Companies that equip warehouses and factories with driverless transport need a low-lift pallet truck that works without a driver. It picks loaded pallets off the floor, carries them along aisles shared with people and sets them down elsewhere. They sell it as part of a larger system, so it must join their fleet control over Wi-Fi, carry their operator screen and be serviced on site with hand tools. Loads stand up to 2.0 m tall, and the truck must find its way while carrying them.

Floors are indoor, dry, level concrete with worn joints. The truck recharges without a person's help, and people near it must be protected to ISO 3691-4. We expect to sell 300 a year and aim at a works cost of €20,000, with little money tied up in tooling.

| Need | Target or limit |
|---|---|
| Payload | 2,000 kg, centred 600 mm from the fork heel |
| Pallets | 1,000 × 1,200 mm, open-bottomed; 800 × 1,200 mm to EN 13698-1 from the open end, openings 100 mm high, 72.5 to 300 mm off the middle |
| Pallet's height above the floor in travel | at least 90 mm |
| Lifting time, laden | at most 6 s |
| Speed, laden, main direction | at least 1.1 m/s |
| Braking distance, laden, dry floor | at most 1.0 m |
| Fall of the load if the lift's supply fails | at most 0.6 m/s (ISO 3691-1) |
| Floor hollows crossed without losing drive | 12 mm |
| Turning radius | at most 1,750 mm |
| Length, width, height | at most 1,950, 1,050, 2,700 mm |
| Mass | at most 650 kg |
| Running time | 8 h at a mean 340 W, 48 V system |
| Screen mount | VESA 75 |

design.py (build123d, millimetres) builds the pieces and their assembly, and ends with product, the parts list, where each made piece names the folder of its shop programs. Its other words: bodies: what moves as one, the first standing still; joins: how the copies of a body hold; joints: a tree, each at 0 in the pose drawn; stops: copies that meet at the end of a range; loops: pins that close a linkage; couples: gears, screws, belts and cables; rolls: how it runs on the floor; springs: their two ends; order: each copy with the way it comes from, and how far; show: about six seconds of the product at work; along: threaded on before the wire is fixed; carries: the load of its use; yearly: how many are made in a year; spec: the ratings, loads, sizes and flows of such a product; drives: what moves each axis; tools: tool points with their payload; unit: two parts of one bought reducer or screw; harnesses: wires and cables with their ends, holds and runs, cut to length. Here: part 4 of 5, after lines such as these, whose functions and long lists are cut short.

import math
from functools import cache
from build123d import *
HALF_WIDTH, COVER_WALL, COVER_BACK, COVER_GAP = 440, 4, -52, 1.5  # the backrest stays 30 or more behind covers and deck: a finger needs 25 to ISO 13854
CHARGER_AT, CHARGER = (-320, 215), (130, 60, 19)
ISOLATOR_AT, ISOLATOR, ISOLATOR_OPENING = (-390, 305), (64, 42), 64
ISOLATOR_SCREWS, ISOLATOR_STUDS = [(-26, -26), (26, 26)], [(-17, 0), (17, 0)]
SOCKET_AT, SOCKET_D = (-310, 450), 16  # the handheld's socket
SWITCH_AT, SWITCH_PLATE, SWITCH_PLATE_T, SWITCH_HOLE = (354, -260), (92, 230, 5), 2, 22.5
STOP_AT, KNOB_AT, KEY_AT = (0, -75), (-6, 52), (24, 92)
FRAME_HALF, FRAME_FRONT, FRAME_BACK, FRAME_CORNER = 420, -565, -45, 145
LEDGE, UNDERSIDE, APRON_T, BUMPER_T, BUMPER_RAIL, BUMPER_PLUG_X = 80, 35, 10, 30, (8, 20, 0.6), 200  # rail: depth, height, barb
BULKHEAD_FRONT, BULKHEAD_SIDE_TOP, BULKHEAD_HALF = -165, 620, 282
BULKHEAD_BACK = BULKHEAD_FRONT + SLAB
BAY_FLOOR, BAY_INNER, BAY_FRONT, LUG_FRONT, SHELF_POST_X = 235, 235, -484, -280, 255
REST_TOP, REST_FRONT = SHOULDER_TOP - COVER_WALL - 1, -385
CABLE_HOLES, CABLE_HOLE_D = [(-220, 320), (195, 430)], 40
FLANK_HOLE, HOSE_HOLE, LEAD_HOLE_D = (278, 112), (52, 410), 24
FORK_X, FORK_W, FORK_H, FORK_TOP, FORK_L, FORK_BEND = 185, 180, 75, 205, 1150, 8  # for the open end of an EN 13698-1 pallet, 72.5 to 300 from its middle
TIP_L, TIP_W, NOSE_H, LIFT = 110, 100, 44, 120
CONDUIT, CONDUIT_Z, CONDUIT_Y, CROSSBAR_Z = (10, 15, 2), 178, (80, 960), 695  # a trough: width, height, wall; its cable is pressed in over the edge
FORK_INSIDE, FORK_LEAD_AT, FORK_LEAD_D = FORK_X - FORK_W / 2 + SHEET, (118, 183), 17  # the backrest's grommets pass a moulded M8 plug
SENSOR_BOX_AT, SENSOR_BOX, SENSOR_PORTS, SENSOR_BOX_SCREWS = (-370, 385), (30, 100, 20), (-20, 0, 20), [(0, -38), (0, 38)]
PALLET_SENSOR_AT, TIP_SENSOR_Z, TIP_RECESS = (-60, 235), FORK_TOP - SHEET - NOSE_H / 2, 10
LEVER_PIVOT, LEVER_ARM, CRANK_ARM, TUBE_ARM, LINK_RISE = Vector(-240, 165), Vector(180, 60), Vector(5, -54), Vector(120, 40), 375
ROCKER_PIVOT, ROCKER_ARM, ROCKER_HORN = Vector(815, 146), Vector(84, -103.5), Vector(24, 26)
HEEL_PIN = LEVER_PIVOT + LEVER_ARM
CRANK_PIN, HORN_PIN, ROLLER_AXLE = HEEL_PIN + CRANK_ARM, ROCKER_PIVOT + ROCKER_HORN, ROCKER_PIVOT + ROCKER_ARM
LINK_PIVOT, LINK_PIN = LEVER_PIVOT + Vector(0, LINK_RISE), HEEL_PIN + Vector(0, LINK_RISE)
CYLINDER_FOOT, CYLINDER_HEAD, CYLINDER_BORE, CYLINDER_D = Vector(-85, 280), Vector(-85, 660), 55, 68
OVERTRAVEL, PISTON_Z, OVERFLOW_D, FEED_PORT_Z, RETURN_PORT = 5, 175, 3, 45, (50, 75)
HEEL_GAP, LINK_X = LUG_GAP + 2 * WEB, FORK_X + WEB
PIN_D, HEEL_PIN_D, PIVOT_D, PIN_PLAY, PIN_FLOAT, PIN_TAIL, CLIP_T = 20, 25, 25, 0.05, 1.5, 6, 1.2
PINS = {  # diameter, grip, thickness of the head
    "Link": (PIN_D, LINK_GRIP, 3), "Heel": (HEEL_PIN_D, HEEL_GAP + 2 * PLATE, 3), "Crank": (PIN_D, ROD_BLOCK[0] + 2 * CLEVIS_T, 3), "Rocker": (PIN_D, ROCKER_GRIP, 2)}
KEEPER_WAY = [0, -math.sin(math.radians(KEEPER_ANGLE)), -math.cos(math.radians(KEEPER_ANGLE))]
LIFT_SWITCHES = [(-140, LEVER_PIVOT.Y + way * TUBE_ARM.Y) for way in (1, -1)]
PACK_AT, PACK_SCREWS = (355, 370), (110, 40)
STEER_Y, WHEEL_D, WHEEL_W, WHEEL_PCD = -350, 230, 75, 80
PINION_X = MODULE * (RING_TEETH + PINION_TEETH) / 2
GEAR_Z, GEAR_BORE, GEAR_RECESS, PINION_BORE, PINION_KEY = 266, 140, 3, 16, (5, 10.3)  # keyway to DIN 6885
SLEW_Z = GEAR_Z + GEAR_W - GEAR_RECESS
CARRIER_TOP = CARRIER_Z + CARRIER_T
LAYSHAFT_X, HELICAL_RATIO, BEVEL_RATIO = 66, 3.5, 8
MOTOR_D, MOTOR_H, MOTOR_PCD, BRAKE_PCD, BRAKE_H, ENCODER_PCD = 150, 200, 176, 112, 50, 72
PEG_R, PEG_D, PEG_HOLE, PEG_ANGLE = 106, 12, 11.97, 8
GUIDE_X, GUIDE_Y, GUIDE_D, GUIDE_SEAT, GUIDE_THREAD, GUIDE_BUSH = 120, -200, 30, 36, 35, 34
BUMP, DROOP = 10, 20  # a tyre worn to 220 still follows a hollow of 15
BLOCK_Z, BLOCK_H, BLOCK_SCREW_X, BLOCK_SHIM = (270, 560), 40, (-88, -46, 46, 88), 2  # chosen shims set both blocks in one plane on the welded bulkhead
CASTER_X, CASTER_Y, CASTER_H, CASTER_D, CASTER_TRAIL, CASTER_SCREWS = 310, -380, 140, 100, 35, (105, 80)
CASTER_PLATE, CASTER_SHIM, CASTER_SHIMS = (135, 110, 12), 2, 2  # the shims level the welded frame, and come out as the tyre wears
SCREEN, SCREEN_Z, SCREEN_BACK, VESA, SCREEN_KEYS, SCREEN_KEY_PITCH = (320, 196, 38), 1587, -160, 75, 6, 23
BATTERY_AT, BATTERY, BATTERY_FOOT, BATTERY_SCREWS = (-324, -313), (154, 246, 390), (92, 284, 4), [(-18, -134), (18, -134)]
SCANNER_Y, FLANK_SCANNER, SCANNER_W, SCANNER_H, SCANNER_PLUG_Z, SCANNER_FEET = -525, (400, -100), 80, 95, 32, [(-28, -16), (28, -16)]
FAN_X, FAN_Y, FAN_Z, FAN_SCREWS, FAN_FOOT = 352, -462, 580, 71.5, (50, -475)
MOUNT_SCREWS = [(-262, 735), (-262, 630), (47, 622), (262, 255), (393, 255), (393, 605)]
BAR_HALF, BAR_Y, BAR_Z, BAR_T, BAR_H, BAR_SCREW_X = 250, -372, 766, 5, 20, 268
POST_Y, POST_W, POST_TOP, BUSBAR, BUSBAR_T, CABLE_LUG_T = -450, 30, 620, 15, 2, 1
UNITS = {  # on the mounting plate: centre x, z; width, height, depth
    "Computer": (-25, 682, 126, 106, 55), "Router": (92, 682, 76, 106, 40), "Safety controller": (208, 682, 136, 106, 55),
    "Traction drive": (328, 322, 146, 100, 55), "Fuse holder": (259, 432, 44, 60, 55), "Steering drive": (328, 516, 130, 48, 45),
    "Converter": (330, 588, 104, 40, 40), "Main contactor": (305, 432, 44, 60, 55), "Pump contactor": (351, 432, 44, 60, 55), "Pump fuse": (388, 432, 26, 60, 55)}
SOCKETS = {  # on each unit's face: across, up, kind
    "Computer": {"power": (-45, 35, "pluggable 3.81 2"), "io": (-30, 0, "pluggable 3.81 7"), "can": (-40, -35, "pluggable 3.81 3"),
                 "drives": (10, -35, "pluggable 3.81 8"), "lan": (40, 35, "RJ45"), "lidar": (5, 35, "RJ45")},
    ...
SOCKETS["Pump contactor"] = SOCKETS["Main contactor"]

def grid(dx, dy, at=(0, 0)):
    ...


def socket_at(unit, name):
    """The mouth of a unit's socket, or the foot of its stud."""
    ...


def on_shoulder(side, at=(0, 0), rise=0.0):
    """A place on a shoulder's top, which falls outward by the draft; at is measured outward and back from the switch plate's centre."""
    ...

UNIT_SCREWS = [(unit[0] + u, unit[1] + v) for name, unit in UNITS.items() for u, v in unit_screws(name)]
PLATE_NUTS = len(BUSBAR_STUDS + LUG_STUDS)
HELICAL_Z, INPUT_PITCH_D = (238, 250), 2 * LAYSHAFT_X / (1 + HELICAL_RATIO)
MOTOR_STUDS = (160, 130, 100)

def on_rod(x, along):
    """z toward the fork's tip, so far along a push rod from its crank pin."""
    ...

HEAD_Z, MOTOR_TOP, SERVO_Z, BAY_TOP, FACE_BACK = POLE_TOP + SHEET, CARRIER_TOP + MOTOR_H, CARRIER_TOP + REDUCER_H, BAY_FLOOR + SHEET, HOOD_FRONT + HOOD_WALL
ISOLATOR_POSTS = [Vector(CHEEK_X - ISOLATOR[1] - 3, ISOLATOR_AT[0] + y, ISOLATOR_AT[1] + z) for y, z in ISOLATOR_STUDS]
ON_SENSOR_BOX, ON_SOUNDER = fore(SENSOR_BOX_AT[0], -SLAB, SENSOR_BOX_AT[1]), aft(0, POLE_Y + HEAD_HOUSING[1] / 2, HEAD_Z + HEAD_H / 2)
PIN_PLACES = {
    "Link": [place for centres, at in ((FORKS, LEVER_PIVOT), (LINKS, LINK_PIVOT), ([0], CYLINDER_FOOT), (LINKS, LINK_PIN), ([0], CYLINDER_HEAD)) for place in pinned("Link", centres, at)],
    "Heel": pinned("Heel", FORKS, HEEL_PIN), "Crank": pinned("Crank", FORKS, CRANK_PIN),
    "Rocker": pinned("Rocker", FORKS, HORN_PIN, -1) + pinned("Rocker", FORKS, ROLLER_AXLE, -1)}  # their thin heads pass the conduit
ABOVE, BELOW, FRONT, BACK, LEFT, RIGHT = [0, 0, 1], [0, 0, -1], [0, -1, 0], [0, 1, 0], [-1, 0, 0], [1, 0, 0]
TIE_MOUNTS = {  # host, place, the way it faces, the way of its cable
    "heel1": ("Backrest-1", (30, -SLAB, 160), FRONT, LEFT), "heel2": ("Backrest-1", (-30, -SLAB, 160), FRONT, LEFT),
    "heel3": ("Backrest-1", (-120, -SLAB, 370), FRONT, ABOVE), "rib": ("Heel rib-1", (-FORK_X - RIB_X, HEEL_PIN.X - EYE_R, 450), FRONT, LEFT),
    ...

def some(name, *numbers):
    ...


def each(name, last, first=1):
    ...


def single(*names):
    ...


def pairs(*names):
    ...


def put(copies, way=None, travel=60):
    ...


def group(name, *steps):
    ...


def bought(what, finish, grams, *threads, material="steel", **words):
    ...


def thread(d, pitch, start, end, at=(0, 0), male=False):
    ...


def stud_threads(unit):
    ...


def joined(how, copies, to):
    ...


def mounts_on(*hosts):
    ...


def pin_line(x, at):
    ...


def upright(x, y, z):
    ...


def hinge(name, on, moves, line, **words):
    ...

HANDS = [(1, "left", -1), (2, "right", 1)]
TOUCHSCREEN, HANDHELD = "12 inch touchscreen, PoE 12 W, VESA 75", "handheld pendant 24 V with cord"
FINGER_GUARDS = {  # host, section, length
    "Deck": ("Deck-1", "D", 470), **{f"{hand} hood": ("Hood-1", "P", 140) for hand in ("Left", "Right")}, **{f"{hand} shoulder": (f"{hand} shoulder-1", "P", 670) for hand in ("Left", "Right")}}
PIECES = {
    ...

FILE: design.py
    "Fuse holder": bought("bolt-down fuse holder with 100 A 80 V fuse and a 10 A 80 V fused tap", "black plastic", 130, *stud_threads("Fuse holder"), material="PA6"),
    "Pump fuse": bought("bolt-down fuse holder with 35 A 80 V time-lag fuse", "black plastic", 90, *stud_threads("Pump fuse"), material="PA6"),
    **{f"{name} contactor": bought("DC contactor 80 V 100 A, 24 V coil with suppressor, mirror contact", "black plastic", 350, *stud_threads("Main contactor"), material="PA6") for name in ("Main", "Pump")},
    # The battery keeps its charging port, and so the open contacts, dead until it senses the charger
    "Battery": bought("LiFePO4 battery 51.2 V 60 Ah with BMS, protection, fuse and thermistors", "#2d4a78 paint", 34000),
    "Battery isolator": bought("rotary battery isolator switch 60 V 150 A, lockable", "#c0281e plastic", 300, *[thread(6, 1, 0, -14, at) for at in ISOLATOR_SCREWS],
                               *[thread(6, 1, -ISOLATOR[1] - 3, -ISOLATOR[1] - 15, at, male=True) for at in ISOLATOR_STUDS], material="PA6"),
    "Charging contacts": bought("charging contact block 60 V 40 A", "black plastic", 350, material="PA6"),
    "Fan": bought("fan 80 x 80 x 25, 24 V 2 W", "black plastic", 85, material="PBT"),
    "Aerial": bought("Wi-Fi whip aerial, M12 stud with SMA socket", "black plastic", 40, thread(12, 1, 0, -12, male=True), material="ABS"),
    "Touchscreen": bought(TOUCHSCREEN, "aluminium", 1700, *[thread(4, 0.7, 0, 9, at) for at in grid(VESA, VESA)], material="aluminium"),
    "Screen front": bought(TOUCHSCREEN, "#0d1430 plastic", 200, material="PC"),
    "Handheld": bought(HANDHELD, "#0f6e6a plastic", 480, material="ABS"),
    "Cord boot": bought(HANDHELD, "black plastic", 15, material="PVC"),
    "Handheld button": bought(HANDHELD, "#b0282a plastic", 5, material="PA6"),
    "Holder strap": bought("cable tie 4.8 x 300", "#6a6a70 plastic", 2, material="PA6", flexible=True),
    "Stop collar": bought("yellow collar for a 22 mm emergency stop", "#e8cf3a plastic", 25, material="PA6"),
    "Emergency stop button": bought("emergency stop button 22 mm, two NC contacts, with leads", "#e0302a plastic", 70, thread(22, 1, 0, -18, male=True), material="PA6"),
    "Selector switch": bought("selector switch 22 mm, with leads", "black plastic", 35, thread(22, 1, 0, -18, male=True), material="PA6"),
    "Key switch": bought("key switch 22 mm with its key and leads", "black plastic", 55, thread(22, 1, 0, -18, male=True), material="PA6"),
    "Reset button": bought("push button 22 mm, with leads", "stainless steel", 35, thread(22, 1, 0, -18, male=True)),
    "Switch nut": bought("switch ring nut M22x1", "chrome", 9, thread(22, 1, 0, 4)),
    "Handheld socket": bought("M12 4-pin panel socket, M16 thread, with leads", "chrome", 20, thread(SOCKET_D, 1.5, 0, -14, male=True)),
    "Socket nut": bought("lock nut M16x1.5", "chrome", 4, thread(SOCKET_D, 1.5, 0, 3)),
}

MOTOR_NUTS, ISOLATOR_NUTS = each("Terminal nut", PLATE_NUTS + 3, PLATE_NUTS + 1), each("Terminal nut", PLATE_NUTS + 5, PLATE_NUTS + 4)
BODIES = {
    "chassis": ["Base plate-1"],
    "carrier": single("Carrier", "Slewing bearing inner", "Traction motor", "Brake", "Speed encoder", "Steering gearbox", "Steering servo", "Zero switch", "Booster plunger")
    + pairs("Stop peg", "Guide boss", "Guide rod", "Rod bolt", "Cage bolt", "Encoder screw") + each("Stop washer", 4) + each("Ring nut", 6) + each("Carrier bolt", 8) + each("Motor bolt", 6) + each("Brake screw", 3)
    + each("Gearbox screw", 4) + each("Servo screw", 4) + MOTOR_NUTS + mounts_on("Steering servo-1"),
    "steering head": single("Traction gearbox", "Ring gear", "Steering peg", "Slewing bearing outer") + each("Gear bolt", 8),
    "drive wheel": single("Wheel hub", "Wheel rim", "Drive tyre") + each("Wheel bolt", 5),
    "traction rotor": single("Traction rotor", "Traction input", "Brake disc", "Encoder hub"),
    "layshaft": ["Traction layshaft-1"],
    "pinion": single("Steering output", "Pinion", "Pinion washer", "Pinion screw"),
    "servo rotor": single("Servo rotor", "Steering sun"),
    "barrel": ["Cylinder barrel-1"],
    "ram": ["Cylinder rod-1"],
    "forks": single("Backrest", "Crossbar", "Pallet sensor", "Sensor box") + each("Pivot boss", 4) + each("Grease nipple", 4) + each("Heel gusset", 4) + each("Link pin", 8, 6) + each("Link circlip", 8, 6)
    + pairs("Fork", "Tip plate", "Tip guard", "Sensor plate", "Conduit", "Heel rib", "Inner rib", "Backrest lug", "Head rib", "Tip sensor", "Pivot pin", "Backrest grommet", "Box screw")
    + pairs("Heel pin", "Heel shim", "Heel circlip") + each("Link shim", 8, 6) + each("Pivot screw", 4) + mounts_on("Backrest-1", "Heel rib-1", *pairs("Fork")),
    "levers": pairs("Lift lever") + ["Torsion tube-1"] + [copy for name in ("Lever doubler", "Lever bush", "Heel bush", "Crank bush") for copy in each(name, 4)],
}
JOINS = [
    *joined("weld", single("Apron", "Bulkhead") + pairs("Cheek", "Shelf post", "Skirt lug") + each("Lever lug", 4) + each("Scanner guard", 4), "Base plate-1"),
    *joined("weld", single("Deck", "Battery keeper") + pairs("Deck rib", "Cheek", "Shoulder rest", "Cylinder lug", "Bay floor") + each("Lever lug", 4) + each("Link lug", 4), "Bulkhead-1"),
    *joined("weld", pairs("Deck rib"), "Deck-1"),
    *joined("weld", pairs("Bay floor", "Cable post"), "Front rail-1"),
    *joined("weld", ["Crossbar-1"] + pairs("Fork", "Heel rib", "Inner rib", "Backrest lug", "Head rib") + each("Heel gusset", 4), "Backrest-1"),
    *joined("weld", pairs("Heel rib", "Head rib"), "Crossbar-1"),
    *joined("weld", pairs("Lift lever"), "Torsion tube-1"),
    *joined("weld", ["Pole flange-1"] + pairs("Screen saddle"), "Lower pole-1"),
    *joined("weld", pairs("Screen saddle"), "Screen plate-1"),
    *joined("weld", single("Pole spigot", "Head plate"), "Upper pole-1"),
    *joined("weld", pairs("Guide boss"), "Carrier-1"),
    *joined("press", pairs("Stop peg", "Guide rod"), "Carrier-1"),
    *joined("press", each("Clinch nut", 4) + each("Standoff", 8), "Lamp plate-1"),
    *joined("press", pairs("Bulkhead grommet") + each("Lead grommet", 3), "Bulkhead-1"),
    *joined("press", pairs("Backrest grommet"), "Backrest-1"),
    *[[f"Tie mount-{k}", mount[0], "glue"] for k, mount in enumerate(TIE_MOUNTS.values(), 1)],
    *[[f"{name} finger guard-1", host, "glue"] for name, (host, _, _) in FINGER_GUARDS.items()],
    *joined("glue", pairs("Eye diffuser"), "Face panel-1"), *joined("tie", pairs("Holder strap"), "Lower pole-1"),
    *[[f"{name} circlip-{k + 1}", f"{name} pin-{k + 1}", "snap"] for name, places in PIN_PLACES.items() for k in range(len(places))],
    ["Steering peg-1", "Ring gear-1", "press"], ["Grommet-1", "Lower pole-1", "press"], ["Grommet-2", "Upper pole-1", "press"],
    ["Servo rotor-1", "Steering sun-1", "press"],  # the gearbox's own clamping hub grips the shaft
    ["Head housing-1", "Head plate-1", "weld"], ["Handheld-1", "Handheld holder-1", "rests"],
]
JOINTS = [
    {"name": "suspension", "type": "slide", "on": "chassis", "moves": "carrier", **upright(GUIDE_X, GUIDE_Y, BLOCK_Z[0]), "range": [-DROOP, BUMP]},
    hinge("steering", "carrier", "steering head", upright(0, STEER_Y, SLEW_Z), range=[-90, 90]),
    hinge("traction", "steering head", "drive wheel", pin_line(0, (STEER_Y, WHEEL_D / 2))),
    hinge("traction rotor", "carrier", "traction rotor", upright(0, STEER_Y, CARRIER_TOP)),
    hinge("layshaft", "steering head", "layshaft", upright(LAYSHAFT_X, STEER_Y, HELICAL_Z[0])),
    hinge("pinion", "carrier", "pinion", upright(PINION_X, STEER_Y, CARRIER_TOP)),
    hinge("servo rotor", "carrier", "servo rotor", upright(PINION_X, STEER_Y, SERVO_Z)),
    hinge("cylinder foot", "chassis", "barrel", pin_line(0, CYLINDER_FOOT)),
    {"name": "lift", "type": "slide", "on": "barrel", "moves": "ram", **upright(0, CYLINDER_FOOT.X, CYLINDER_FOOT.Y + 200), "range": [-LIFT, OVERTRAVEL]},
    hinge("cylinder head", "ram", "forks", pin_line(0, CYLINDER_HEAD)),
    hinge("levers", "chassis", "levers", pin_line(FORK_X, LEVER_PIVOT)),
]
LOOPS = [{"between": ["levers", "forks"], **pin_line(FORK_X, HEEL_PIN)}]
WHEELS = [["traction", "Drive tyre-1"]]
for k, hand, side in HANDS:
    two, across = (2 * k - 1, 2 * k), (k, k + 2)
    link_bushes = some("Link bush", *two, *(n + 4 for n in two))
    BODIES |= {
        f"{hand} link": [f"Upper link-{k}"] + link_bushes,
        f"{hand} rod": [f"{name}-{k}" for name in ("Push rod", "Rod socket", "Adjusting stud", "Left-hand lock nut", "Lock nut", "Clevis block", "Crank pin", "Crank shim", "Crank circlip")]
        + some("Rod bush", *across) + [copy for name in ("Clevis plate", "Eye plate") for copy in some(name, *two)],
        f"{hand} rocker": [f"Rocker web-{k}"] + some("Rocker arm", *two) + some("Horn plate", *two, *(n + 4 for n in two))
        + [copy for name in ("Rocker bush", "Rocker pin", "Rocker shim", "Rocker circlip", "Roller bearing inner", "Roller shim") for copy in some(name, *across)],
        f"{hand} roller": [f"Load roller-{k}"] + some("Roller bearing outer", *across),
        f"{hand} caster": [f"Caster fork-{k}"],
        f"{hand} caster wheel": [f"Caster wheel-{k}"]}
    JOINS += [
        *joined("weld", each("Cover boss", 4 * k, 4 * k - 3) + [f"Caster shelf-{k}", f"Bay floor-{k}"], f"Cheek-{k}"),
        *joined("weld", [f"Lever lug-{3 * k - 2}", f"Shelf post-{k}"], f"Caster shelf-{k}"),
        *joined("weld", some("Pivot boss", *two) + [f"Tip plate-{k}", f"Tip guard-{k}", f"Conduit-{k}"], f"Fork-{k}"),
        *joined("weld", [f"Rod socket-{k}"] + some("Eye plate", *two), f"Push rod-{k}"), *joined("weld", some("Clevis plate", *two), f"Clevis block-{k}"),
        *joined("weld", some("Lever doubler", *two), f"Lift lever-{k}"),
        *joined("weld", some("Rocker arm", *two) + some("Horn plate", *two, *(n + 4 for n in two)), f"Rocker web-{k}"),
        *[[f"Horn plate-{n}", other, "weld"] for n in two for other in (f"Rocker arm-{n}", f"Horn plate-{n + 4}")],
        [f"Tip guard-{k}", f"Tip plate-{k}", "weld"], [f"Sensor plate-{k}", f"Tip guard-{k}", "weld"], [f"Shelf post-{k}", f"Bay floor-{k}", "weld"],
        *joined("press", [copy for name in ("Lever", "Heel", "Crank") for copy in some(f"{name} bush", *across)], f"Lift lever-{k}"),
        *joined("press", some("Guide bush", *two) + some("Block dowel", *two), f"Guide block-{k}"), [f"Guide rod-{k}", f"Guide boss-{k}", "press"],
        *joined("press", link_bushes, f"Upper link-{k}"),
        *joined("press", some("Rod bush", *across), f"Push rod-{k}"),
        *joined("press", some("Roller bearing outer", *across), f"Load roller-{k}"),
        *[[f"{name} bush-{bush}", f"{seat}-{n}", "press"] for bush, n in zip(across, two)
          for name, seat in (("Rocker", "Rocker arm"), ("Rocker", "Horn plate"), ("Rod", "Eye plate"), ("Heel", "Lever doubler"), ("Crank", "Lever doubler"))]]
    JOINTS += [
        hinge(f"{hand} link", "chassis", f"{hand} link", pin_line(side * LINK_X, LINK_PIVOT)),
        hinge(f"{hand} rod", "levers", f"{hand} rod", pin_line(side * FORK_X, CRANK_PIN)),
        hinge(f"{hand} rocker", "forks", f"{hand} rocker", pin_line(side * FORK_X, ROCKER_PIVOT)),
        hinge(f"{hand} roller", f"{hand} rocker", f"{hand} roller", pin_line(side * FORK_X, ROLLER_AXLE)),
        hinge(f"{hand} caster", "chassis", f"{hand} caster", upright(side * CASTER_X, CASTER_Y, CASTER_H - 14)),
        hinge(f"{hand} caster wheel", f"{hand} caster", f"{hand} caster wheel", pin_line(side * CASTER_X, (CASTER_Y + CASTER_TRAIL, CASTER_D / 2)))]
    LOOPS += [{"between": [f"{hand} link", "forks"], **pin_line(side * LINK_X, LINK_PIN)}, {"between": [f"{hand} rod", f"{hand} rocker"], **pin_line(side * FORK_X, HORN_PIN)}]
    WHEELS += [[f"{hand} roller", f"Load roller-{k}"], [f"{hand} caster wheel", f"Caster wheel-{k}"]]


def pin_steps(name, k, side, pin_way=(), clip_way=()):
    return [{"put": [f"{name} pin-{k}"], "path": [[side * (PINS[name][1] + PIN_TAIL + 2), 0, 0], *pin_way]},
            *[{"put": [f"{name} {keeper}-{k}"], "path": [[-side * 12, 0, 0], *clip_way]} for keeper in ("shim", "circlip")]]


def running_gear(k, hand, side):
    """One fork's rocker, roller and push rod, built on the bench."""
    a, b = 2 * k - 1, 2 * k
    to_tip, to_heel = (list(on_rod(0, 0).z_axis.direction * way) for way in (1, -1))
    return group(
        f"{hand} running gear", put(f"Rocker web-{k}"), put(some("Horn plate", a + 4, b + 4), FRONT), put(some("Horn plate", a, b), FRONT),
        put(f"Rocker arm-{a}", LEFT), put(f"Rocker arm-{b}", RIGHT), put(f"Rocker bush-{k}", LEFT), put(f"Rocker bush-{k + 2}", RIGHT),
        group(f"{hand} roller", put(f"Load roller-{k}"), *[put([f"Roller bearing outer-{n}", f"Roller bearing inner-{n}"], way) for n, way in ((k, LEFT), (k + 2, RIGHT))]),
        put(f"@{hand} roller", BACK, 100), put(some("Roller shim", k, k + 2), BACK, 100), *pin_steps("Rocker", k + 2, -side),
        group(f"{hand} rod", put(f"Push rod-{k}"), put(f"Eye plate-{a}", LEFT), put(f"Eye plate-{b}", RIGHT), put(f"Rod socket-{k}", to_heel), put(f"Rod bush-{k}", LEFT), put(f"Rod bush-{k + 2}", RIGHT),
              group(f"{hand} adjuster", put(f"Adjusting stud-{k}"), put(f"Left-hand lock nut-{k}", to_tip), put(f"Lock nut-{k}", to_heel)), put(f"@{hand} adjuster", to_heel),
              group(f"{hand} clevis", put(f"Clevis block-{k}"), put(f"Clevis plate-{a}", LEFT), put(f"Clevis plate-{b}", RIGHT)), put(f"@{hand} clevis", to_heel)),
        put(f"@{hand} rod", ABOVE), *pin_steps("Rocker", k, -side))


def fork_steps(k, hand, side):
    return [group(f"{hand} fork", put(f"Fork-{k}"), put(f"Conduit-{k}", BELOW, 80), put(some("Pivot boss", 2 * k - 1, 2 * k), BELOW), put(f"Tip plate-{k}", ABOVE), put(f"Tip guard-{k}", BELOW),
                  put(f"Sensor plate-{k}", BELOW)),
            put(f"@{hand} fork", BACK)]


def linkage_steps(k, hand, side):
    return [*pin_steps("Heel", k, side),
            group(f"{hand} link", put(f"Upper link-{k}"), put(each("Link bush", 2 * k, 2 * k - 1), LEFT), put(each("Link bush", 2 * k + 4, 2 * k + 3), RIGHT)),
            put(f"@{hand} link", FRONT, 100), *pin_steps("Link", k + 5, side),
            running_gear(k, hand, side), put(f"@{hand} running gear", [0, 0.4, -1], 200), put(f"Pivot pin-{k}", [side, 0, 0], 180),
            put(each("Pivot screw", 2 * k, 2 * k - 1), KEEPER_WAY), put(f"Grease nipple-{2 * k - 1}", LEFT), put(f"Grease nipple-{2 * k}", RIGHT), *pin_steps("Crank", k, side)]


def shoulder_steps(k, hand, side):
    extra = [put("Handheld socket-1", RIGHT), put("Socket nut-1", LEFT)] if side > 0 else []
    tilted = list(on_shoulder(side).z_axis.direction)
    return [group(f"{hand} shoulder", put(f"{hand.title()} shoulder-1"), put(f"{hand.title()} shoulder finger guard-1", [-side, 0, -1], 30), put(f"Switch plate-{k}", ABOVE), put(f"Stop collar-{k}", ABOVE),
                  put([f"Emergency stop button-{k}", f"Selector switch-{k}", "Key switch-1" if side > 0 else "Reset button-1"], tilted, 70),
                  put(each("Switch nut", 3 * k, 3 * k - 2), [-v for v in tilted]), *extra),
            put(f"@{hand} shoulder", [side, 0, 0], 200), put(each("Shoulder screw", 4 * k, 4 * k - 3), [side, 0, 0])]


def mount_steps(*hosts):
    return [put(f"Tie mount-{k}", out, 250 if out == FRONT else 30) for k, (host, _, out, _) in enumerate(TIE_MOUNTS.values(), 1) if host in hosts]


def on_both(steps):
    return [step for hand in HANDS for step in steps(*hand)]


ORDER = [
    # Drive frame, MIG welded in a jig; the seams stop short of the scanners' seats
    put("Base plate-1"), put("Apron-1", BELOW), put("Bulkhead-1", ABOVE), put(each("Lever lug", 4), FRONT), put(each("Link lug", 4), FRONT), put(pairs("Cylinder lug"), BACK),
    put(pairs("Cheek"), ABOVE), put(pairs("Shelf post"), ABOVE), put(pairs("Caster shelf"), ABOVE, 120), put(pairs("Bay floor"), ABOVE), put(pairs("Skirt lug"), ABOVE),
    put(each("Scanner guard", 4), ABOVE), put("Battery keeper-1", FRONT), put("Front rail-1", FRONT), put(pairs("Cable post"), ABOVE), put(pairs("Shoulder rest"), ABOVE),
    put("Deck-1", ABOVE), put(pairs("Deck rib"), BACK, 120), put(each("Cover boss", 4), LEFT), put(each("Cover boss", 8, 5), RIGHT),
    *[put(some("Caster shim", n, n + CASTER_SHIMS), BELOW, 150) for n in range(CASTER_SHIMS, 0, -1)],
    *[put([f"Caster plate-{k}", f"Caster fork-{k}", f"Caster wheel-{k}"], BELOW, 150) for k in (1, 2)], put(each("Caster bolt", 8), BELOW, 150),
    put(pairs("Bulkhead grommet"), FRONT), put(each("Lead grommet", 3), BACK), *mount_steps("Bulkhead-1", "Caster shelf-1", "Caster shelf-2", "Base plate-1", "Deck-1"),
    put(pairs("Flank scanner"), ABOVE), put(each("Scanner screw", 6, 3), BELOW),
    {"put": pairs("Lift switch"), "path": [[0, -60, 0], [0, 0, 220], [0, -320, 0]]},
    group("drive unit", put(single("Traction gearbox", "Traction input", "Traction layshaft", "Wheel hub")),
          {"put": single("Wheel rim", "Drive tyre"), "path": [[-52, 0, 0], [0, 0, -WHEEL_D]]}, put(each("Wheel bolt", 5), LEFT),
          group("ring gear", put("Ring gear-1"), put("Steering peg-1", ABOVE)), put("@ring gear", ABOVE),
          put(single("Slewing bearing outer", "Slewing bearing inner"), ABOVE), put(each("Gear bolt", 8), ABOVE, 70),
          group("carrier", put("Carrier-1"), put(pairs("Guide boss"), ABOVE), put(pairs("Stop peg"), BELOW), put(pairs("Guide rod"), BELOW, 290),
                *[put(each("Ring nut", n, n - 1), ABOVE, 250) for n in (2, 4, 6)]),
          put("@carrier", ABOVE, 100), put(each("Carrier bolt", 8), ABOVE), put("Zero switch-1", ABOVE),
          put(single("Traction motor", "Traction rotor"), ABOVE, 100), put(each("Motor bolt", 6), ABOVE, 260), put(single("Brake", "Brake disc"), ABOVE, 80), put(each("Brake screw", 3), ABOVE, 70),
          put(single("Speed encoder", "Encoder hub"), ABOVE), put(pairs("Encoder screw"), ABOVE), put(single("Booster barrel", "Booster plunger"), ABOVE),
          group("steering gear", put(single("Steering gearbox", "Steering output", "Steering sun")), put("Pinion-1", BELOW), put("Pinion washer-1", BELOW), put("Pinion screw-1", BELOW)),
          put("@steering gear", ABOVE, 120), put(each("Gearbox screw", 4), ABOVE), put(single("Steering servo", "Servo rotor"), ABOVE), put(each("Servo screw", 4), ABOVE, 140),
          put(pairs("Suspension spring"), ABOVE, 200), put(MOTOR_NUTS, FRONT), *mount_steps("Steering servo-1"),
          *[step for n, way in ((1, BELOW), (2, ABOVE)) for step in (
              group(f"guide {n}", put(f"Guide block-{n}"), put(each("Guide bush", 2 * n, 2 * n - 1), ABOVE),
                    *[put(each(name, 2 * n, 2 * n - 1), BACK) for name in ("Block dowel", "Block shim")]), put(f"@guide {n}", way, 70))],
          put(pairs("Stop washer"), BELOW), put(pairs("Rod bolt"), BELOW), put(each("Stop washer", 4, 3), ABOVE), put(pairs("Cage bolt"), ABOVE), put("Booster bolt-1", ABOVE)),
    {"put": ["@drive unit"], "path": [[0, -34, 0], [0, -45, 275], [0, -400, 0]]}, put(each("Block bolt", 8), BACK),
    put("Deck finger guard-1", BACK), put("Power pack-1", BACK, 120), put(each("Pack screw", 4), BACK, 120),
    put(single("Cylinder barrel", "Cylinder rod"), BACK, 100), *pin_steps("Link", 5, 1),
    group("fork frame", put("Backrest-1"), *on_both(fork_steps), put(pairs("Heel rib", "Head rib"), FRONT), put(pairs("Inner rib", "Backrest lug"), FRONT), put(each("Heel gusset", 4), FRONT),
          put("Crossbar-1", FRONT, 120), {"put": pairs("Tip sensor"), "path": [[0, -20, 0], [0, 0, -80]]}, put("Pallet sensor-1", FRONT),
          put(pairs("Backrest grommet"), FRONT, 120), put("Sensor box-1", FRONT), put(pairs("Box screw"), FRONT), *mount_steps("Backrest-1", "Heel rib-1", *pairs("Fork")),
          group("levers", put("Torsion tube-1"), put("Lift lever-1", LEFT), put("Lift lever-2", RIGHT), put(some("Lever doubler", 1, 3), LEFT), put(some("Lever doubler", 2, 4), RIGHT),
                *[put(each(f"{name} bush", n, n - 1), way) for name in ("Lever", "Heel", "Crank") for n, way in ((2, LEFT), (4, RIGHT))]),
          put("@levers", FRONT, 120), *on_both(linkage_steps)),
    put("@fork frame", BACK, 260), *pin_steps("Link", 8, 1, [[400, 0, 0]]),
    *on_both(lambda k, _, side: pin_steps("Link", k, side, [[side * 230, 0, 0]], [[0, -400, 0]]) + pin_steps("Link", k + 2, side)),
    group("electrics", put("Mounting plate-1"), put(single(*UNITS), FRONT), put(each("Unit screw", len(UNIT_SCREWS)), FRONT, 80),
          put(pairs("Fuse busbar") + ["Feed busbar-1"], FRONT), put(each("Terminal nut", PLATE_NUTS), FRONT), put(each("Board spacer", 4), FRONT), put("Interface board-1", FRONT), put(each("Board screw", 4), FRONT)),
    {"put": ["@electrics"], "path": [[0, -12, 0], [0, 0, 25], [0, -428, 0]]}, put(each("Plate screw", len(MOUNT_SCREWS)), FRONT), put("Cable bar-1", FRONT), put(pairs("Bar screw"), FRONT),
    put("Battery isolator-1", LEFT), put(pairs("Isolator screw"), RIGHT), put(ISOLATOR_NUTS, LEFT),
    put("Safety scanner-1", FRONT, 100), put(pairs("Scanner screw"), BELOW), put("Skirt-1", FRONT), put(each("Skirt screw", 4), FRONT),
    put("Bumper rail-1", BELOW), put(each("Bumper screw", 4), FRONT), put(each("Bumper screw", 6, 5), LEFT), put(each("Bumper screw", 8, 7), RIGHT), put("Bumper-1", FRONT, 540),
    put("Charging contacts-1", LEFT), put(pairs("Contact screw"), LEFT), put("Battery-1", FRONT, 420), put(pairs("Battery screw"), ABOVE, 480),
    put(pairs("Fan bracket"), FRONT), put(each("Bracket screw", 4), ABOVE), put(pairs("Fan"), FRONT), put(each("Fan screw", 8), FRONT),
    group("pole", put("Pole flange-1"), put("Lower pole-1", ABOVE), put(pairs("Screen saddle"), FRONT), put("Screen plate-1", FRONT),
          group("pole head", put("Upper pole-1"), put("Pole spigot-1", BELOW), put("Head plate-1", ABOVE), put("Head housing-1", ABOVE), put("Navigation lidar-1", ABOVE),
                put(each("Head screw", 4), ABOVE, 80), put("Grommet-2", BACK), put(pairs("Arc lamp"), ABOVE), put(each("Lamp screw", 4), ABOVE),
                put("Warning sounder-1", BACK), put(pairs("Sounder screw"), BACK)),
          put("@pole head", ABOVE, 120), *[put(f"Pole screw-{n}", way) for n, way in enumerate((RIGHT, BACK, LEFT, FRONT), 1)],
          put("Grommet-1", RIGHT), put(pairs("Aerial"), ABOVE)),
    put("@pole", ABOVE), put(each("Flange washer", 6), ABOVE), put(each("Flange bolt", 6), ABOVE), put(single("Touchscreen", "Screen front"), FRONT), put(each("Screen screw", 4), BACK, 100),
    put("Handheld holder-1", RIGHT), put(pairs("Holder screw"), RIGHT, 70), {"put": pairs("Holder strap"), "in_place": "tied"}, put(single("Handheld", "Cord boot", "Handheld button"), ABOVE, 40),
    *on_both(shoulder_steps),
    group("hood", put("Hood-1"), *[put(f"{hand.title()} hood finger guard-1", [-side, 0, -1], 30) for _, hand, side in HANDS],
          group("lamps", put("Lamp plate-1"), put(each("Clinch nut", 4), BACK), put(each("Standoff", 8), FRONT), put(pairs("Eye board"), BACK), put(each("Eye board screw", 8), BACK)),
          put("@lamps", BACK), group("face", put("Face panel-1"), put(pairs("Eye diffuser"), FRONT)), put("@face", FRONT), put(each("Panel screw", 4), FRONT)),
    put("@hood", FRONT, 560), put(pairs("Hood screw"), FRONT), put(each("Hood screw", 6, 3), ABOVE), put(pairs("Lifting eye"), ABOVE),
]


# 48 V: battery, 25 mm2, isolator, 100 A fuse, busbar, main contactor, busbar, traction drive and pump contactor: 49 A driving, 77 A with the pump. The pump
#       has a 35 A fuse of its own; 10 mm2 to motor and pump; the drive's fused outlet feeds the steering drive. A 10 A tap ahead of the contactor
#       precharges both drives and feeds the converter, which the key turns on. Fuses and contactors break 80 V; the charged battery has 58.4.
# 24 V: converter, 8 A; one outlet to the interface board, with a fuse for each consumer, and one to the safety controller's outputs.
# Stop: buttons, bumper, three scanners, tip sensors, speed encoder, steering angle and zero switch go to the safety controller, which switches the
#       scanners' fields and holds travel forks first to 0.3 m/s. It stops the truck by two STO lines to each drive and by dropping the brake, which it
#       alone feeds; it works the lowering valve and both contactors, and reads their mirror contacts. The drives' logic stays alive on its 24 V.
#       It stops the pump itself at the upper lift switch and at the motor's thermal switch.
# Forks: three moulded cordsets join their sensors to a box on the backrest; one M12 plug there, reached with the left shoulder off, parts the two frames.
# Data: CAN joins computer, drives and battery; Ethernet joins lidar, front scanner, screen, safety controller and router.
CUT_LENGTHS = {  # free lengths between ends and holds; a run in a conduit takes that of its way
    "aux steer_power": 235, "bar1 bar2": 98, "bar1 outlets": 115, "bar1 pair1": 145, "bar1 ports": 145, "bar2 bar3": 115, "bar2 j1": 225, "bar2 pc_can": 205,
    "bar2 pc_drives": 230, "bar2 pc_io": 175, "bar2 pc_power": 155, "bar3 bar4": 105, "bar3 net_power": 215, "bar3 net_scanner": 185, "bar4 dc_key": 335,
    "bar4 dc_out": 315, "bar4 pair2": 170, "bar4 safe_brake": 190, "bar4 safe_bumper": 245, "bar4 safe_coils": 215, "bar4 safe_drive": 245, "bar4 safe_left": 170,
    "bar4 safe_power": 155, "bar4 safe_right": 200, "bar4 safe_scan": 205, "bar4 safe_scan1": 165, "bar4 safe_scan2": 225, "bar4 safe_sense": 175, "bar4 safe_speed": 185,
    "bar4 safe_steer": 365, "bar4 top2": 215, "battery front1": 280, "bay wall": 83, "boot coil_start": 530, "charger charge": 200, "coil_end cord_plug": 280,
    "coil_start coil_end": 290, "contacts charger": 130, "deck j10": 205, "deck j11": 190, "deck j17": 250, "deck j5": 275, "deck net_aerial1": 150,
    "deck net_aerial2": 180, "deck net_screen": 215, "deck pc_lidar": 150, "deck whip1": 145, "deck whip2": 145, "fork1 tip1": 95, "fork2 tip2": 95, "front1 front2": 98,
    "front2 front3": 98, "front3 side1": 275, "gate valve": 220, "head horn": 96, "head lamp1": 125, "head lamp2": 125, "head lidar": 110, "head lidar_data": 120,
    "head waist": 940, "heel2 heel1": 62, "heel3 heel2": 300, "heel3 pallet": 160, "isolator_out fuse": 295, "low1 bay": 470, "low1 mid1": 135, "low1 nose1": 285,
    "low1 shelf1": 240, "low1 wall": 490, "low2 bumper": 305, "low2 drive_bus": 300, "low2 drive_motor": 280, "low2 drive_safe": 300, "low2 gate": 360, "low2 nose2": 285,
    "low2 shelf2": 240, "mid1 bms": 175, "mid1 top1": 135, "mid1 zero": 275, "mid2 low2": 135, "mid2 main_coil": 270, "mid2 pump_coil": 300, "mid2 steer_bus": 325,
    "mid2 steer_safe": 330, "motor_fork motor_u": 160, "motor_fork motor_v": 150, "motor_fork motor_w": 155, "nose1 data": 80, "nose2 scan": 79, "outlets j2": 100,
    "outlets j3": 95, "outlets j4": 90, "outlets j6": 90, "outlets j7": 90, "outlets j8": 100, "outlets j9": 110, "pack pump_fork": 335, "pc_lan net_lan": 105,
    "plug1 split1": 80, "plug2 split2": 80, "ports j12": 95, "ports j13": 90, "ports j14": 95, "ports j15": 100, "ports j16": 100, "pump_fork pump_minus": 135,
    "pump_fork pump_plus": 205, "pump_port ram_port": 300, "rib box1": 205, "rib box2": 190, "rib box3": 180, "rib heel3": 180, "safe_lan net_safety": 91,
    "second_port booster_port": 325, "servo steer_motor": 320, "servo_encoder steer_encoder": 345, "shelf1 lift1": 170, "shelf1 lift2": 170, "shelf1 scan1": 315,
    "shelf2 scan2": 315, "side1 side2": 145, "side2 isolator_in": 195, "side2 minus": 380, "split1 knob1": 90, "split1 reset": 150, "split1 stop1": 110,
    "split2 key": 150, "split2 knob2": 90, "split2 pendant": 285, "split2 stop2": 110, "supply_fork dc_in": 170, "supply_fork precharge": 185, "supply_fork tap": 100,
    "tank_port overflow_port": 290, "top1 bar1": 205, "top1 brake": 195, "top1 encoder": 190, "top1 eye1": 330, "top1 fan1": 155, "top1 speed": 225, "top2 eye2": 330,
    "top2 fan2": 155, "top2 mid2": 135, "trunk forks": 83, "u motor_fork": 255, "v motor_fork": 275, "w motor_fork": 300, "waist deck": 735, "waist screen": 285,
    "wall trunk": 300,
}
COLOURS = ["brown", "blue", "black", "white"]
DIN_COLOURS = ["white", "brown", "green", "yellow", "grey", "pink", "blue", "red", "black", "violet"]  # DIN 47100, from five cores
ROUND_PINS = (1, 3, 4, 2)  # IEC 60947-5-2: 1 brown supply, 3 blue 0 V, 4 black output, 2 white
PAIR, SENSOR_CABLE, BUS_CABLE, CAN = "2x0.25 cable", "3x0.25 flex cable", "4x0.25 screened twisted pair cable", ["CAN_H", "CAN_L", "GND"]
HOSE = {"kind": "hydraulic hose DN5, 250 bar", "d": 10}
BATTERY_X, PACK_BOX = BATTERY_AT[0] + BATTERY[0] / 2, Vector(PACK_AT[0] - 52, BULKHEAD_BACK + 37, PACK_AT[1])


def xyz(at):
    return [round(v, 3) for v in at]


def end(copy, by, at, out, **words):
    return {"on": copy, "by": by, "at": xyz(at), "out": xyz(out), **words}


def socket(unit, name, out=FRONT, **words):
    kind = SOCKETS[unit][name][2]
    return end(f"{unit}-1", kind, socket_at(unit, name), out, **({"row": FRONT} if kind == "ring M6" else {"row": RIGHT, "keyed": "labelled"}), **words)


def port(number):
    return {"board": "Interface board-1", "ref": f"J{number}", "keyed": "labelled", "fitted_in_place": True}

def switch_end(copy, side, at):
    place = on_shoulder(side, at, SWITCH_PLATE_T - 40)
    return end(copy, "lead", place.position, -place.z_axis.direction)


def tie(copy, at, along):
    return {"tie": copy, "at": xyz(at), "along": along}


def mounted(name, d):
    """A tie on its mount, round a bundle of d across."""
    _, at, out, along = TIE_MOUNTS[name]
    return {name: tie(f"Tie mount-{list(TIE_MOUNTS).index(name) + 1}", Vector(at) + Vector(out) * (6.5 + d / 2), along)}


def breakout(at, along):
    return {"at": at, "along": along}


def run(*stops, **words):
    """Ends, holds and the points between them, each stretch with its cut length."""
    names = [stop for stop in stops if isinstance(stop, str)]
    lengths = {a: CUT_LENGTHS.get(f"{a} {b}", 0) for a, b in zip(names, names[1:])}
    return {"via": [item for stop in stops for item in ([stop, lengths[stop]] if stop in names[:-1] else [stop])], **words}


def branches(hold, *ends):
    return [run(hold, name) for name in ends]


def cable(kind, a, b, nets, amps=0.05, pin=1, to=1):
    """pin: the cores' pins at a, or the first of a row of them; to: the same at b."""
    pins = [range(first, first + len(nets)) if isinstance(first, int) else first for first in (pin, to)]
    return {"kind": kind, "from": a, "to": b, "cores": [[net, str(p), str(q), colour, amps] for net, p, q, colour in zip(nets, *pins, DIN_COLOURS if len(nets) > 4 else COLOURS)]}


def ethernet(a, b, d=4.5):
    return {"kind": "black Cat6 patch cable", "d": d, "from": a, "to": b}


def numbered(net, count):
    return [f"{net}_{k + 1}" for k in range(count)]


def named(unit, *nets):
    return [f"{unit}_{net}" for net in nets]


def harness(name, ends, runs, holds=None, after="Cord boot-1", **lines):
    return {"name": name, "after": after, "ends": ends, "holds": holds or {}, "runs": runs, **lines}


def inline(side, way, mates):
    """One half of the plug pair at which a shoulder parts from the loom; it is reached with the hood off."""
    return {"on": f"Shoulder rest-{1 + (side > 0)}", "by": "Micro-Fit 2x6" if side > 0 else "Micro-Fit 2x4", "at": [side * (BULKHEAD_HALF - 6), -335, REST_TOP - 14], "out": way, "row": ABOVE,
            "mates": mates, "after": f"Shoulder screw-{4 + 4 * (side > 0)}"}


SAFE_SOCKETS = [name for name in SOCKETS["Safety controller"] if name != "lan"]
STO, SCANNER_NETS = ["24V", "0V", "STO1", "STO2"], ["OSSD1", "24V", "FIELD_A1", "FIELD_A2", "OSSD2", "FIELD_B1", "0V", "FIELD_B2"]
LOOM = harness(
    "Control loom",
    {**{f"j{n}": port(n) for n in (1, 2, 3, 4, 6, 7, 8, 9, *range(12, 17))},
     **{f"pc_{name}": socket("Computer", name) for name in ("power", "io", "can", "drives")},
     **{f"net_{name}": socket("Router", name) for name in ("power", "scanner")},
     **{f"safe_{name}": socket("Safety controller", name) for name in SAFE_SOCKETS},
     **{f"steer_{name}": socket("Steering drive", name) for name in ("bus", "safe")},
     **{f"drive_{name}": socket("Traction drive", name) for name in ("bus", "motor", "safe")},
     "dc_out": socket("Converter", "out"), "dc_key": socket("Converter", "key"),
     "main_coil": socket("Main contactor", "coil"), "pump_coil": socket("Pump contactor", "coil"),
     "valve": end("Power pack-1", "screw", PACK_BOX + (0, 0, 95), LEFT), "bms": end("Battery-1", "M12 5", (BATTERY_X, -370, 390), RIGHT),
     "encoder": end("Traction motor-1", "M12 8", (-80, STEER_Y, CARRIER_TOP + 183), LEFT, keyed="labelled"), "brake": end("Brake-1", "M8 4", (-64, STEER_Y, MOTOR_TOP + 30), LEFT, keyed="labelled"),
     "speed": end("Speed encoder-1", "M12 8", (-32, STEER_Y, MOTOR_TOP + BRAKE_H + 21), LEFT, keyed="labelled"),
     "zero": end("Zero switch-1", "M8 4", (0, STEER_Y - PEG_R, GEAR_Z + 93), ABOVE, keyed="labelled"),
     "bumper": end("Bumper-1", "M8 4", (BUMPER_PLUG_X, FRAME_FRONT, LEDGE - 8), BACK),
     "forks": end("Sensor box-1", "M12 5", (ON_SENSOR_BOX * Pos(0, SENSOR_BOX[1] / 2, SENSOR_BOX[2] / 2)).position, ABOVE),
     **{name: end("Safety scanner-1", by, (side * SCANNER_W / 2, SCANNER_Y + 23, LEDGE + SCANNER_PLUG_Z), [side, 0, 0]) for name, by, side in (("scan", "M12 8", 1), ("data", "M12 4", -1))}},
    [run("low1", "mid1", "top1", "bar1", "bar2", "bar3", "bar4", "top2", "mid2", "low2", cover="ties"),
     *branches("bar1", "outlets", "ports"), *branches("outlets", "j2", "j3", "j4", "j6", "j7", "j8", "j9"), *branches("ports", *[f"j{n}" for n in range(12, 17)]),
     *branches("bar2", "j1", "pc_power", "pc_io", "pc_can", "pc_drives"), *branches("bar3", "net_power", "net_scanner"),
     *branches("bar4", *[f"safe_{name}" for name in SAFE_SOCKETS], "dc_out", "dc_key"), *branches("top1", "encoder", "brake", "speed"), *branches("mid1", "bms", "zero"),
     *[run("mid2", [222, -415, 425], name) for name in ("steer_bus", "steer_safe", "main_coil", "pump_coil")],
     run("low2", [205, -260, 290], "gate", [208, -178, 425], [205, -145, 436], "valve"),
     *[run("low2", [218, -415, 290], name) for name in ("drive_bus", "drive_motor", "drive_safe")], run("low2", [200, -485, 170], "bumper"),
     run("nose1", "data"), run("nose2", "scan"), *[run("shelf1", [-165, -302, z], f"lift{k}") for k, z in ((1, 185), (2, 160))],
     run("low1", [-212, -260, 320], [CABLE_HOLES[0][0], -150, CABLE_HOLES[0][1]], [-265, -118, 335], "bay", "wall"), run("wall", [-330, -82, 625], "trunk", cover="spiral"), run("trunk", "forks")],
    {**{f"bar{k}": tie("Cable bar-1", (x, BAR_Y + BAR_T / 2, BAR_Z - 23), RIGHT) for k, x in enumerate((-165, -70, 40, 140), 1)},
     "outlets": breakout([-195, -280, 720], BACK), "ports": breakout([-195, -280, 665], BACK),
     **mounted("trunk", 7), **mounted("wall", 7), **mounted("bay", 5.5), **mounted("gate", 5), **mounted("shelf1", 10), **mounted("shelf2", 5)},
    cables=[cable("2x1.0 cable", "dc_out", "j1", ["VIN", "GND"], 4.4), cable("2x1.0 cable", "dc_out", "safe_power", ["VIN", "GND"], 3.3, 3, 3),
            cable(PAIR, "j2", "pc_power", ["COMPUTER", "GND"], 1.1), cable(PAIR, "j3", "net_power", ["ROUTER", "GND"], 0.9), cable(PAIR, "j4", "safe_power", ["SAFETY", "GND"], 1.05),
            cable("7x0.14 cable", "j16", "pc_io", ["S3", "S4", "S5", "GND", "HORN_ON", "LAMP_ON", "EYE_ON"], pin=(3, 4, 5, 7, 8, 9, 10)),
            cable("5x0.14 cable", "j16", "safe_sense", ["S1", "S2", "S4", "S5", "S6"], pin=(1, 2, 4, 5, 6)),
            cable("5x0.25 flex cable", "j12", "forks", ["S2", "SENSE", "S1", "GND", "S3"], pin=(3, 1, 2, 5, 4), to=(2, 1, 4, 3, 5)),
            *[cable(SENSOR_CABLE, f"j{k + 9}", name, ["SENSE", "GND", f"S{k}"], pin=(1, 3, 2), to=ROUND_PINS) for k, name in enumerate(("lift1", "lift2", "zero"), 4)],
            cable(BUS_CABLE, "pc_can", "bms", CAN, to=(4, 5, 3)), cable(BUS_CABLE, "pc_drives", "drive_bus", CAN + ["ENABLE"]), cable(BUS_CABLE, "pc_drives", "steer_bus", CAN + ["ENABLE"], pin=5),
            cable("8x0.14 screened cable", "drive_motor", "encoder", named("MOTOR", "0V", "5V", "A", "B", "Z", "HALL_U", "HALL_V", "HALL_W")),
            cable("6x0.14 screened twisted pair cable", "safe_speed", "speed", named("SPEED", "0V", "24V", "SIN+", "SIN-", "COS+", "COS-")),
            cable("4x0.25 cable", "safe_drive", "drive_safe", named("DRIVE", *STO), 0.3),
            cable("8x0.14 screened twisted pair cable", "safe_steer", "steer_safe", named("STEER", *STO, "CLOCK+", "CLOCK-", "ANGLE+", "ANGLE-"), 0.2),
            cable(PAIR, "safe_brake", "brake", numbered("BRAKE", 2), 1.1, to=ROUND_PINS), cable("4x0.25 cable", "safe_brake", "valve", numbered("VALVE", 2) + numbered("PUMP_HOT", 2), 0.6, 3),
            *[cable("4x0.25 cable", "safe_coils", f"{name}_coil", named(name.upper(), "COIL+", "COIL-", "MIRROR1", "MIRROR2"), 0.6, pin) for name, pin in (("main", 1), ("pump", 5))],
            *[cable("8x0.14 cable", f"safe_{name}", name, named(name.upper(), *SCANNER_NETS), 0.25) for name in ("scan", "scan1", "scan2")], ethernet("net_scanner", "data"),
            cable(PAIR, "safe_bumper", "bumper", numbered("EDGE", 2), to=ROUND_PINS),
            cable("8x0.14 cable", "safe_left", "pair1", numbered("STOP1", 4) + numbered("MODE1", 2) + numbered("RESET", 2)),
            cable("10x0.14 cable", "safe_right", "pair2", numbered("STOP2", 4) + numbered("MODE2", 2) + numbered("PENDANT", 4)), cable(PAIR, "dc_key", "pair2", numbered("KEY", 2), to=11)])
SWITCH_LOOMS = []
for k, hand, side in HANDS:
    LOOM["ends"] |= {
        f"pair{k}": inline(side, FRONT, f"{hand.title()} switch loom.plug{k}"),
        f"eye{k}": {"board": f"Eye board-{k}", "ref": "J1", "keyed": "labelled"},
        f"fan{k}": end(f"Fan-{k}", "JST XH 2", (side * (FAN_X - 40), FAN_Y - 14, FAN_Z - 20), [-side, 0, 0], row=ABOVE, keyed="labelled"),
        f"scan{k}": end(f"Flank scanner-{k}", "M12 8", (side * (FLANK_SCANNER[0] - SCANNER_W / 2), FLANK_SCANNER[1], LEDGE + SCANNER_PLUG_Z), [-side, 0, 0]),
        f"lift{k}": end(f"Lift switch-{k}", "M8 4", (LIFT_SWITCHES[k - 1][0], BULKHEAD_BACK - 49, LIFT_SWITCHES[k - 1][1]), FRONT, keyed="labelled")}
    LOOM["holds"] |= {f"{name}{k}": tie(f"Cable post-{k}", (x[k - 1], POST_Y, z), ABOVE) for name, x, z in (("low", (-221, 219), 340), ("mid", (-220, 217), 470), ("top", (-218, 215), 600))}
    LOOM["holds"] |= mounted(f"nose{k}", 5)
    LOOM["runs"] += [run(f"top{k}", f"eye{k}"), run("bar4" if side > 0 else "bar1", f"pair{k}"), run(f"top{k}", [side * 235, -480, 545], f"fan{k}"),
                     run(f"low{k}", [side * 188, -478, 150], f"nose{k}"), run(f"low{k}", [side * 215, -435, 220], f"shelf{k}"),
                     run(f"shelf{k}", [side * 255, -270, 170], *[[side * FLANK_HOLE[0], y, FLANK_HOLE[1]] for y in (-180, -140)], f"scan{k}")]
    LOOM["cables"] += [cable(PAIR, f"j{k + 7}", f"eye{k}", [f"EYE{k}>VIN", "EYE_N>GND"]), cable(PAIR, f"j{k + 5}", f"fan{k}", [f"FAN{k}", "GND"], 0.1)]
    ends = {f"stop{k}": switch_end(f"Emergency stop button-{k}", side, STOP_AT), f"knob{k}": switch_end(f"Selector switch-{k}", side, KNOB_AT)}
    leads = [cable("4x0.25 cable", f"plug{k}", f"stop{k}", numbered(f"STOP{k}", 4)), cable(PAIR, f"plug{k}", f"knob{k}", numbered(f"MODE{k}", 2), pin=5)]
    if side > 0:
        ends |= {"key": switch_end("Key switch-1", side, KEY_AT), "pendant": end("Handheld socket-1", "lead", (HALF_WIDTH - 14, *SOCKET_AT), LEFT)}
        leads += [cable("4x0.25 cable", "plug2", "pendant", numbered("PENDANT", 4), pin=7, to=ROUND_PINS), cable(PAIR, "plug2", "key", numbered("KEY", 2), pin=11)]
    else:
        ends |= {"reset": switch_end("Reset button-1", side, KEY_AT)}
        leads += [cable(PAIR, "plug1", "reset", numbered("RESET", 2), pin=7)]
    SWITCH_LOOMS.append(harness(
        f"{hand.title()} switch loom", {**ends, f"plug{k}": inline(side, BACK, f"Control loom.pair{k}")}, [run(f"plug{k}", f"split{k}", cover="tape"), *branches(f"split{k}", *ends)],
        {f"split{k}": breakout([side * 295, -265, 665], [side * 0.6, 0.5, -0.6])}, after="Socket nut-1" if side > 0 else "Switch nut-3", cables=leads))

FORK_LOOM = harness(
    "Fork loom",
    {**{f"tip{k}": end(f"Tip sensor-{k}", "M8 4", (side * FORK_X, FORK_L - TIP_RECESS - 36, TIP_SENSOR_Z), FRONT, exit=[-side, 0, 0]) for k, _, side in HANDS},
     "pallet": end("Pallet sensor-1", "M8 4", (PALLET_SENSOR_AT[0], -37, PALLET_SENSOR_AT[1]), FRONT, exit=ABOVE),
     **{f"box{k}": end("Sensor box-1", "M8 4", (ON_SENSOR_BOX * Pos(0, v, SENSOR_BOX[2])).position, FRONT, keyed="labelled") for k, v in enumerate(SENSOR_PORTS, 1)}},
    [*[run("rib", [-320, -100, SENSOR_BOX_AT[1] + v + 12], f"box{k}") for k, v in enumerate(SENSOR_PORTS, 1)], run("rib", [-140, -70, 440], "heel3", cover="braid"),
     run("heel3", [-95, -60, 315], "pallet"), run("heel3", [-118, -70, 230], [-85, -58, 162], "heel2", "heel1"),
     *[run(*lead, *[[side * FORK_LEAD_AT[0], y, FORK_LEAD_AT[1]] for y in (-35, 0)],
           *[[side * (FORK_INSIDE + 4), y, CONDUIT_Z + 6] for y in (CONDUIT_Y[0], sum(CONDUIT_Y) / 2, CONDUIT_Y[1] + 10)], f"fork{k}", **{"in": f"Conduit-{k}"})
       for (k, _, side), lead in zip(HANDS, (("heel3", [-125, -50, 280], [-124, -58, 210]), ("heel1", [75, -55, 168], [102, -62, 178])))],
     *[run(f"fork{k}", f"tip{k}") for k in (1, 2)]],
    {name: hold for name, d in (("heel1", 4.5), ("heel2", 4.5), ("heel3", 11), ("rib", 11), ("fork1", 4.5), ("fork2", 4.5)) for hold in mounted(name, d).values()},
    after=mounts_on("Fork-2")[0],
    cables=[cable(SENSOR_CABLE, f"box{k}", name, ["SENSE", "GND", f"S{k}"], pin=ROUND_PINS, to=ROUND_PINS) for k, name in enumerate(("tip1", "tip2", "pallet"), 1)])

HARNESSES = [
    harness("Battery cable",
            {"battery": end("Battery-1", "SB175", (BATTERY_X, -290, 590), RIGHT, row=BACK),
             "isolator_in": end("Battery isolator-1", "ring M6", ISOLATOR_POSTS[0], ABOVE, row=LEFT), "minus": socket("Traction drive", "minus", BELOW)},
            [run("battery", [-175, -350, 660], [-140, -390, 745], "front1", "front2", "front3", "side1", "side2"), *branches("side2", "isolator_in", "minus")],
            {**{f"front{k}": tie("Cable bar-1", (x, BAR_Y - 10, BAR_Z), RIGHT) for k, x in enumerate((-80, 15, 110), 1)},
             "side1": tie("Cable post-2", (BAY_INNER + 10, POST_Y, 580), BELOW), "side2": tie("Cable post-2", (BAY_INNER + 10, POST_Y, 440), BELOW)},
            wires=[["B+", "battery.1", "isolator_in.1", "25 mm2 silicone red", 77], ["B-", "battery.2", "minus.1", "25 mm2 silicone black", 77]]),
    harness("Isolator cable", {"isolator_out": end("Battery isolator-1", "ring M6", ISOLATOR_POSTS[1], ABOVE, row=LEFT), "fuse": socket("Fuse holder", "in", ABOVE)},
            [run("isolator_out", [300, -330, 455], "fuse")], wires=[["MAIN+", "isolator_out.1", "fuse.1", "25 mm2 silicone red", 77]]),
    harness("Control supply", {"tap": socket("Fuse holder", "tap"), "precharge": socket("Traction drive", "precharge"), "dc_in": socket("Converter", "in")},
            branches("supply_fork", "tap", "precharge", "dc_in"), {"supply_fork": breakout([300, -285, 470], ABOVE)},
            wires=[["TAP+", "tap.1", "dc_in.1", "1.5 mm2 red", 4], ["TAP+", "tap.2", "precharge.1", "1.5 mm2 red", 1], ["B-", "precharge.2", "dc_in.2", "1.5 mm2 black", 4]]),
    harness("Charging cable",
            {"charge": end("Battery-1", "SB50", (BATTERY_X, -350, 275), RIGHT, row=BACK, keyed="blue housing", fitted_in_place=True), "contacts": end("Charging contacts-1", "lead", (-FRAME_HALF, *CHARGER_AT), RIGHT)},
            [run("contacts", "charger", "charge")], mounted("charger", 12),
            wires=[["CHARGE+", "charge.1", "contacts.1", "10 mm2 silicone red", 40], ["CHARGE-", "charge.2", "contacts.2", "10 mm2 silicone black", 40]]),
    harness("Pump cable",
            {"pack": end("Power pack-1", "lead", PACK_BOX + (0, 0, 58), LEFT), "pump_plus": socket("Pump fuse", "out", ABOVE), "pump_minus": socket("Traction drive", "pump", LEFT)},
            [run("pack", [195, -150, 424], [195, -230, 420], "pump_fork", cover="braid"), run("pump_fork", [375, -300, 440], "pump_plus"), run("pump_fork", "pump_minus")], {"pump_fork": breakout([280, -300, 385], RIGHT)},
            wires=[["PUMP+", "pump_plus.1", "pack.1", "10 mm2 silicone red", 28], ["B-", "pump_minus.1", "pack.2", "10 mm2 silicone black", 28]]),
    harness("Motor cable",
            {**{phase: socket("Traction drive", phase, LEFT) for phase in "uvw"},
             **{f"motor_{phase}": end("Traction motor-1", "ring M6", (0, STEER_Y - 90, CARRIER_TOP + z), RIGHT, row=FRONT) for phase, z in zip("uvw", MOTOR_STUDS)}},
            [run(phase, "motor_fork", f"motor_{phase}") for phase in "uvw"], mounted("motor_fork", 13),
            wires=[[phase.upper(), f"{phase}.1", f"motor_{phase}.1", f"10 mm2 silicone {colour}", 36] for phase, colour in zip("uvw", ("brown", "black", "grey"))]),
    harness("Steering supply", {"aux": socket("Traction drive", "aux"), "steer_power": socket("Steering drive", "power")}, [run("aux", [345, -275, 430], "steer_power")],
            cables=[cable("2x1.5 cable", "aux", "steer_power", ["STEER+", "B-"], 9)]),
    harness("Servo cable", {"servo": end("Steering servo-1", "lead", (PINION_X, STEER_Y + 12, SERVO_Z + 125), ABOVE), "steer_motor": socket("Steering drive", "motor")},
            [run("servo", [215, -340, 635], "steer_motor")], cables=[cable("3x1.5 flex cable", "steer_motor", "servo", numbered("SERVO", 3), 10)]),
    harness("Servo encoder cable", {"servo_encoder": end("Steering servo-1", "lead", (PINION_X, STEER_Y - 12, SERVO_Z + 125), ABOVE), "steer_encoder": socket("Steering drive", "encoder")},
            [run("servo_encoder", [215, -355, 630], [300, -310, 570], "steer_encoder")], cables=[cable("6x0.14 screened twisted pair cable", "steer_encoder", "servo_encoder", numbered("ANGLE", 6))]),
    harness("Computer patch", {"pc_lan": socket("Computer", "lan"), "net_lan": socket("Router", "lan")}, [run("pc_lan", "net_lan")], cables=[ethernet("pc_lan", "net_lan")]),
    harness("Safety patch", {"safe_lan": socket("Safety controller", "lan"), "net_safety": socket("Router", "safety")}, [run("safe_lan", "net_safety")], cables=[ethernet("safe_lan", "net_safety")]),
    harness("Lift hose", {"pump_port": end("Power pack-1", "fitting", (PACK_AT[0] - 45, BULKHEAD_BACK + 35, PACK_AT[1] - 14), LEFT),
                          "ram_port": end("Cylinder barrel-1", "fitting", (42, CYLINDER_FOOT.X, CYLINDER_FOOT.Y + 45), RIGHT)},
            [run("pump_port", [200, -112, 346], "ram_port")], after="Link circlip-5", cables=[{**HOSE, "from": "pump_port", "to": "ram_port"}]),
    harness("Booster hose", {"second_port": end("Power pack-1", "fitting", (PACK_AT[0] - 45, BULKHEAD_BACK + 35, PACK_AT[1] + 14), LEFT),
                             "booster_port": end("Booster barrel-1", "fitting", (HOSE_HOLE[0], GUIDE_Y + 16, HOSE_HOLE[1]), BACK)},
            [run("second_port", [120, -105, 402], [HOSE_HOLE[0], BULKHEAD_BACK, HOSE_HOLE[1]], "booster_port")], after="Link circlip-5", cables=[{**HOSE, "from": "second_port", "to": "booster_port"}]),
    harness("Return hose", {"tank_port": end("Power pack-1", "fitting", (PACK_AT[0] - 45, BULKHEAD_BACK + 58, PACK_AT[1]), LEFT),
                            "overflow_port": end("Cylinder barrel-1", "fitting", (RETURN_PORT[0], CYLINDER_FOOT.X, CYLINDER_FOOT.Y + RETURN_PORT[1]), RIGHT)},
            [run("tank_port", [205, -114, 370], "overflow_port")], after="Link circlip-5", cables=[{**HOSE, "from": "overflow_port", "to": "tank_port"}]),
    FORK_LOOM, LOOM, *SWITCH_LOOMS,
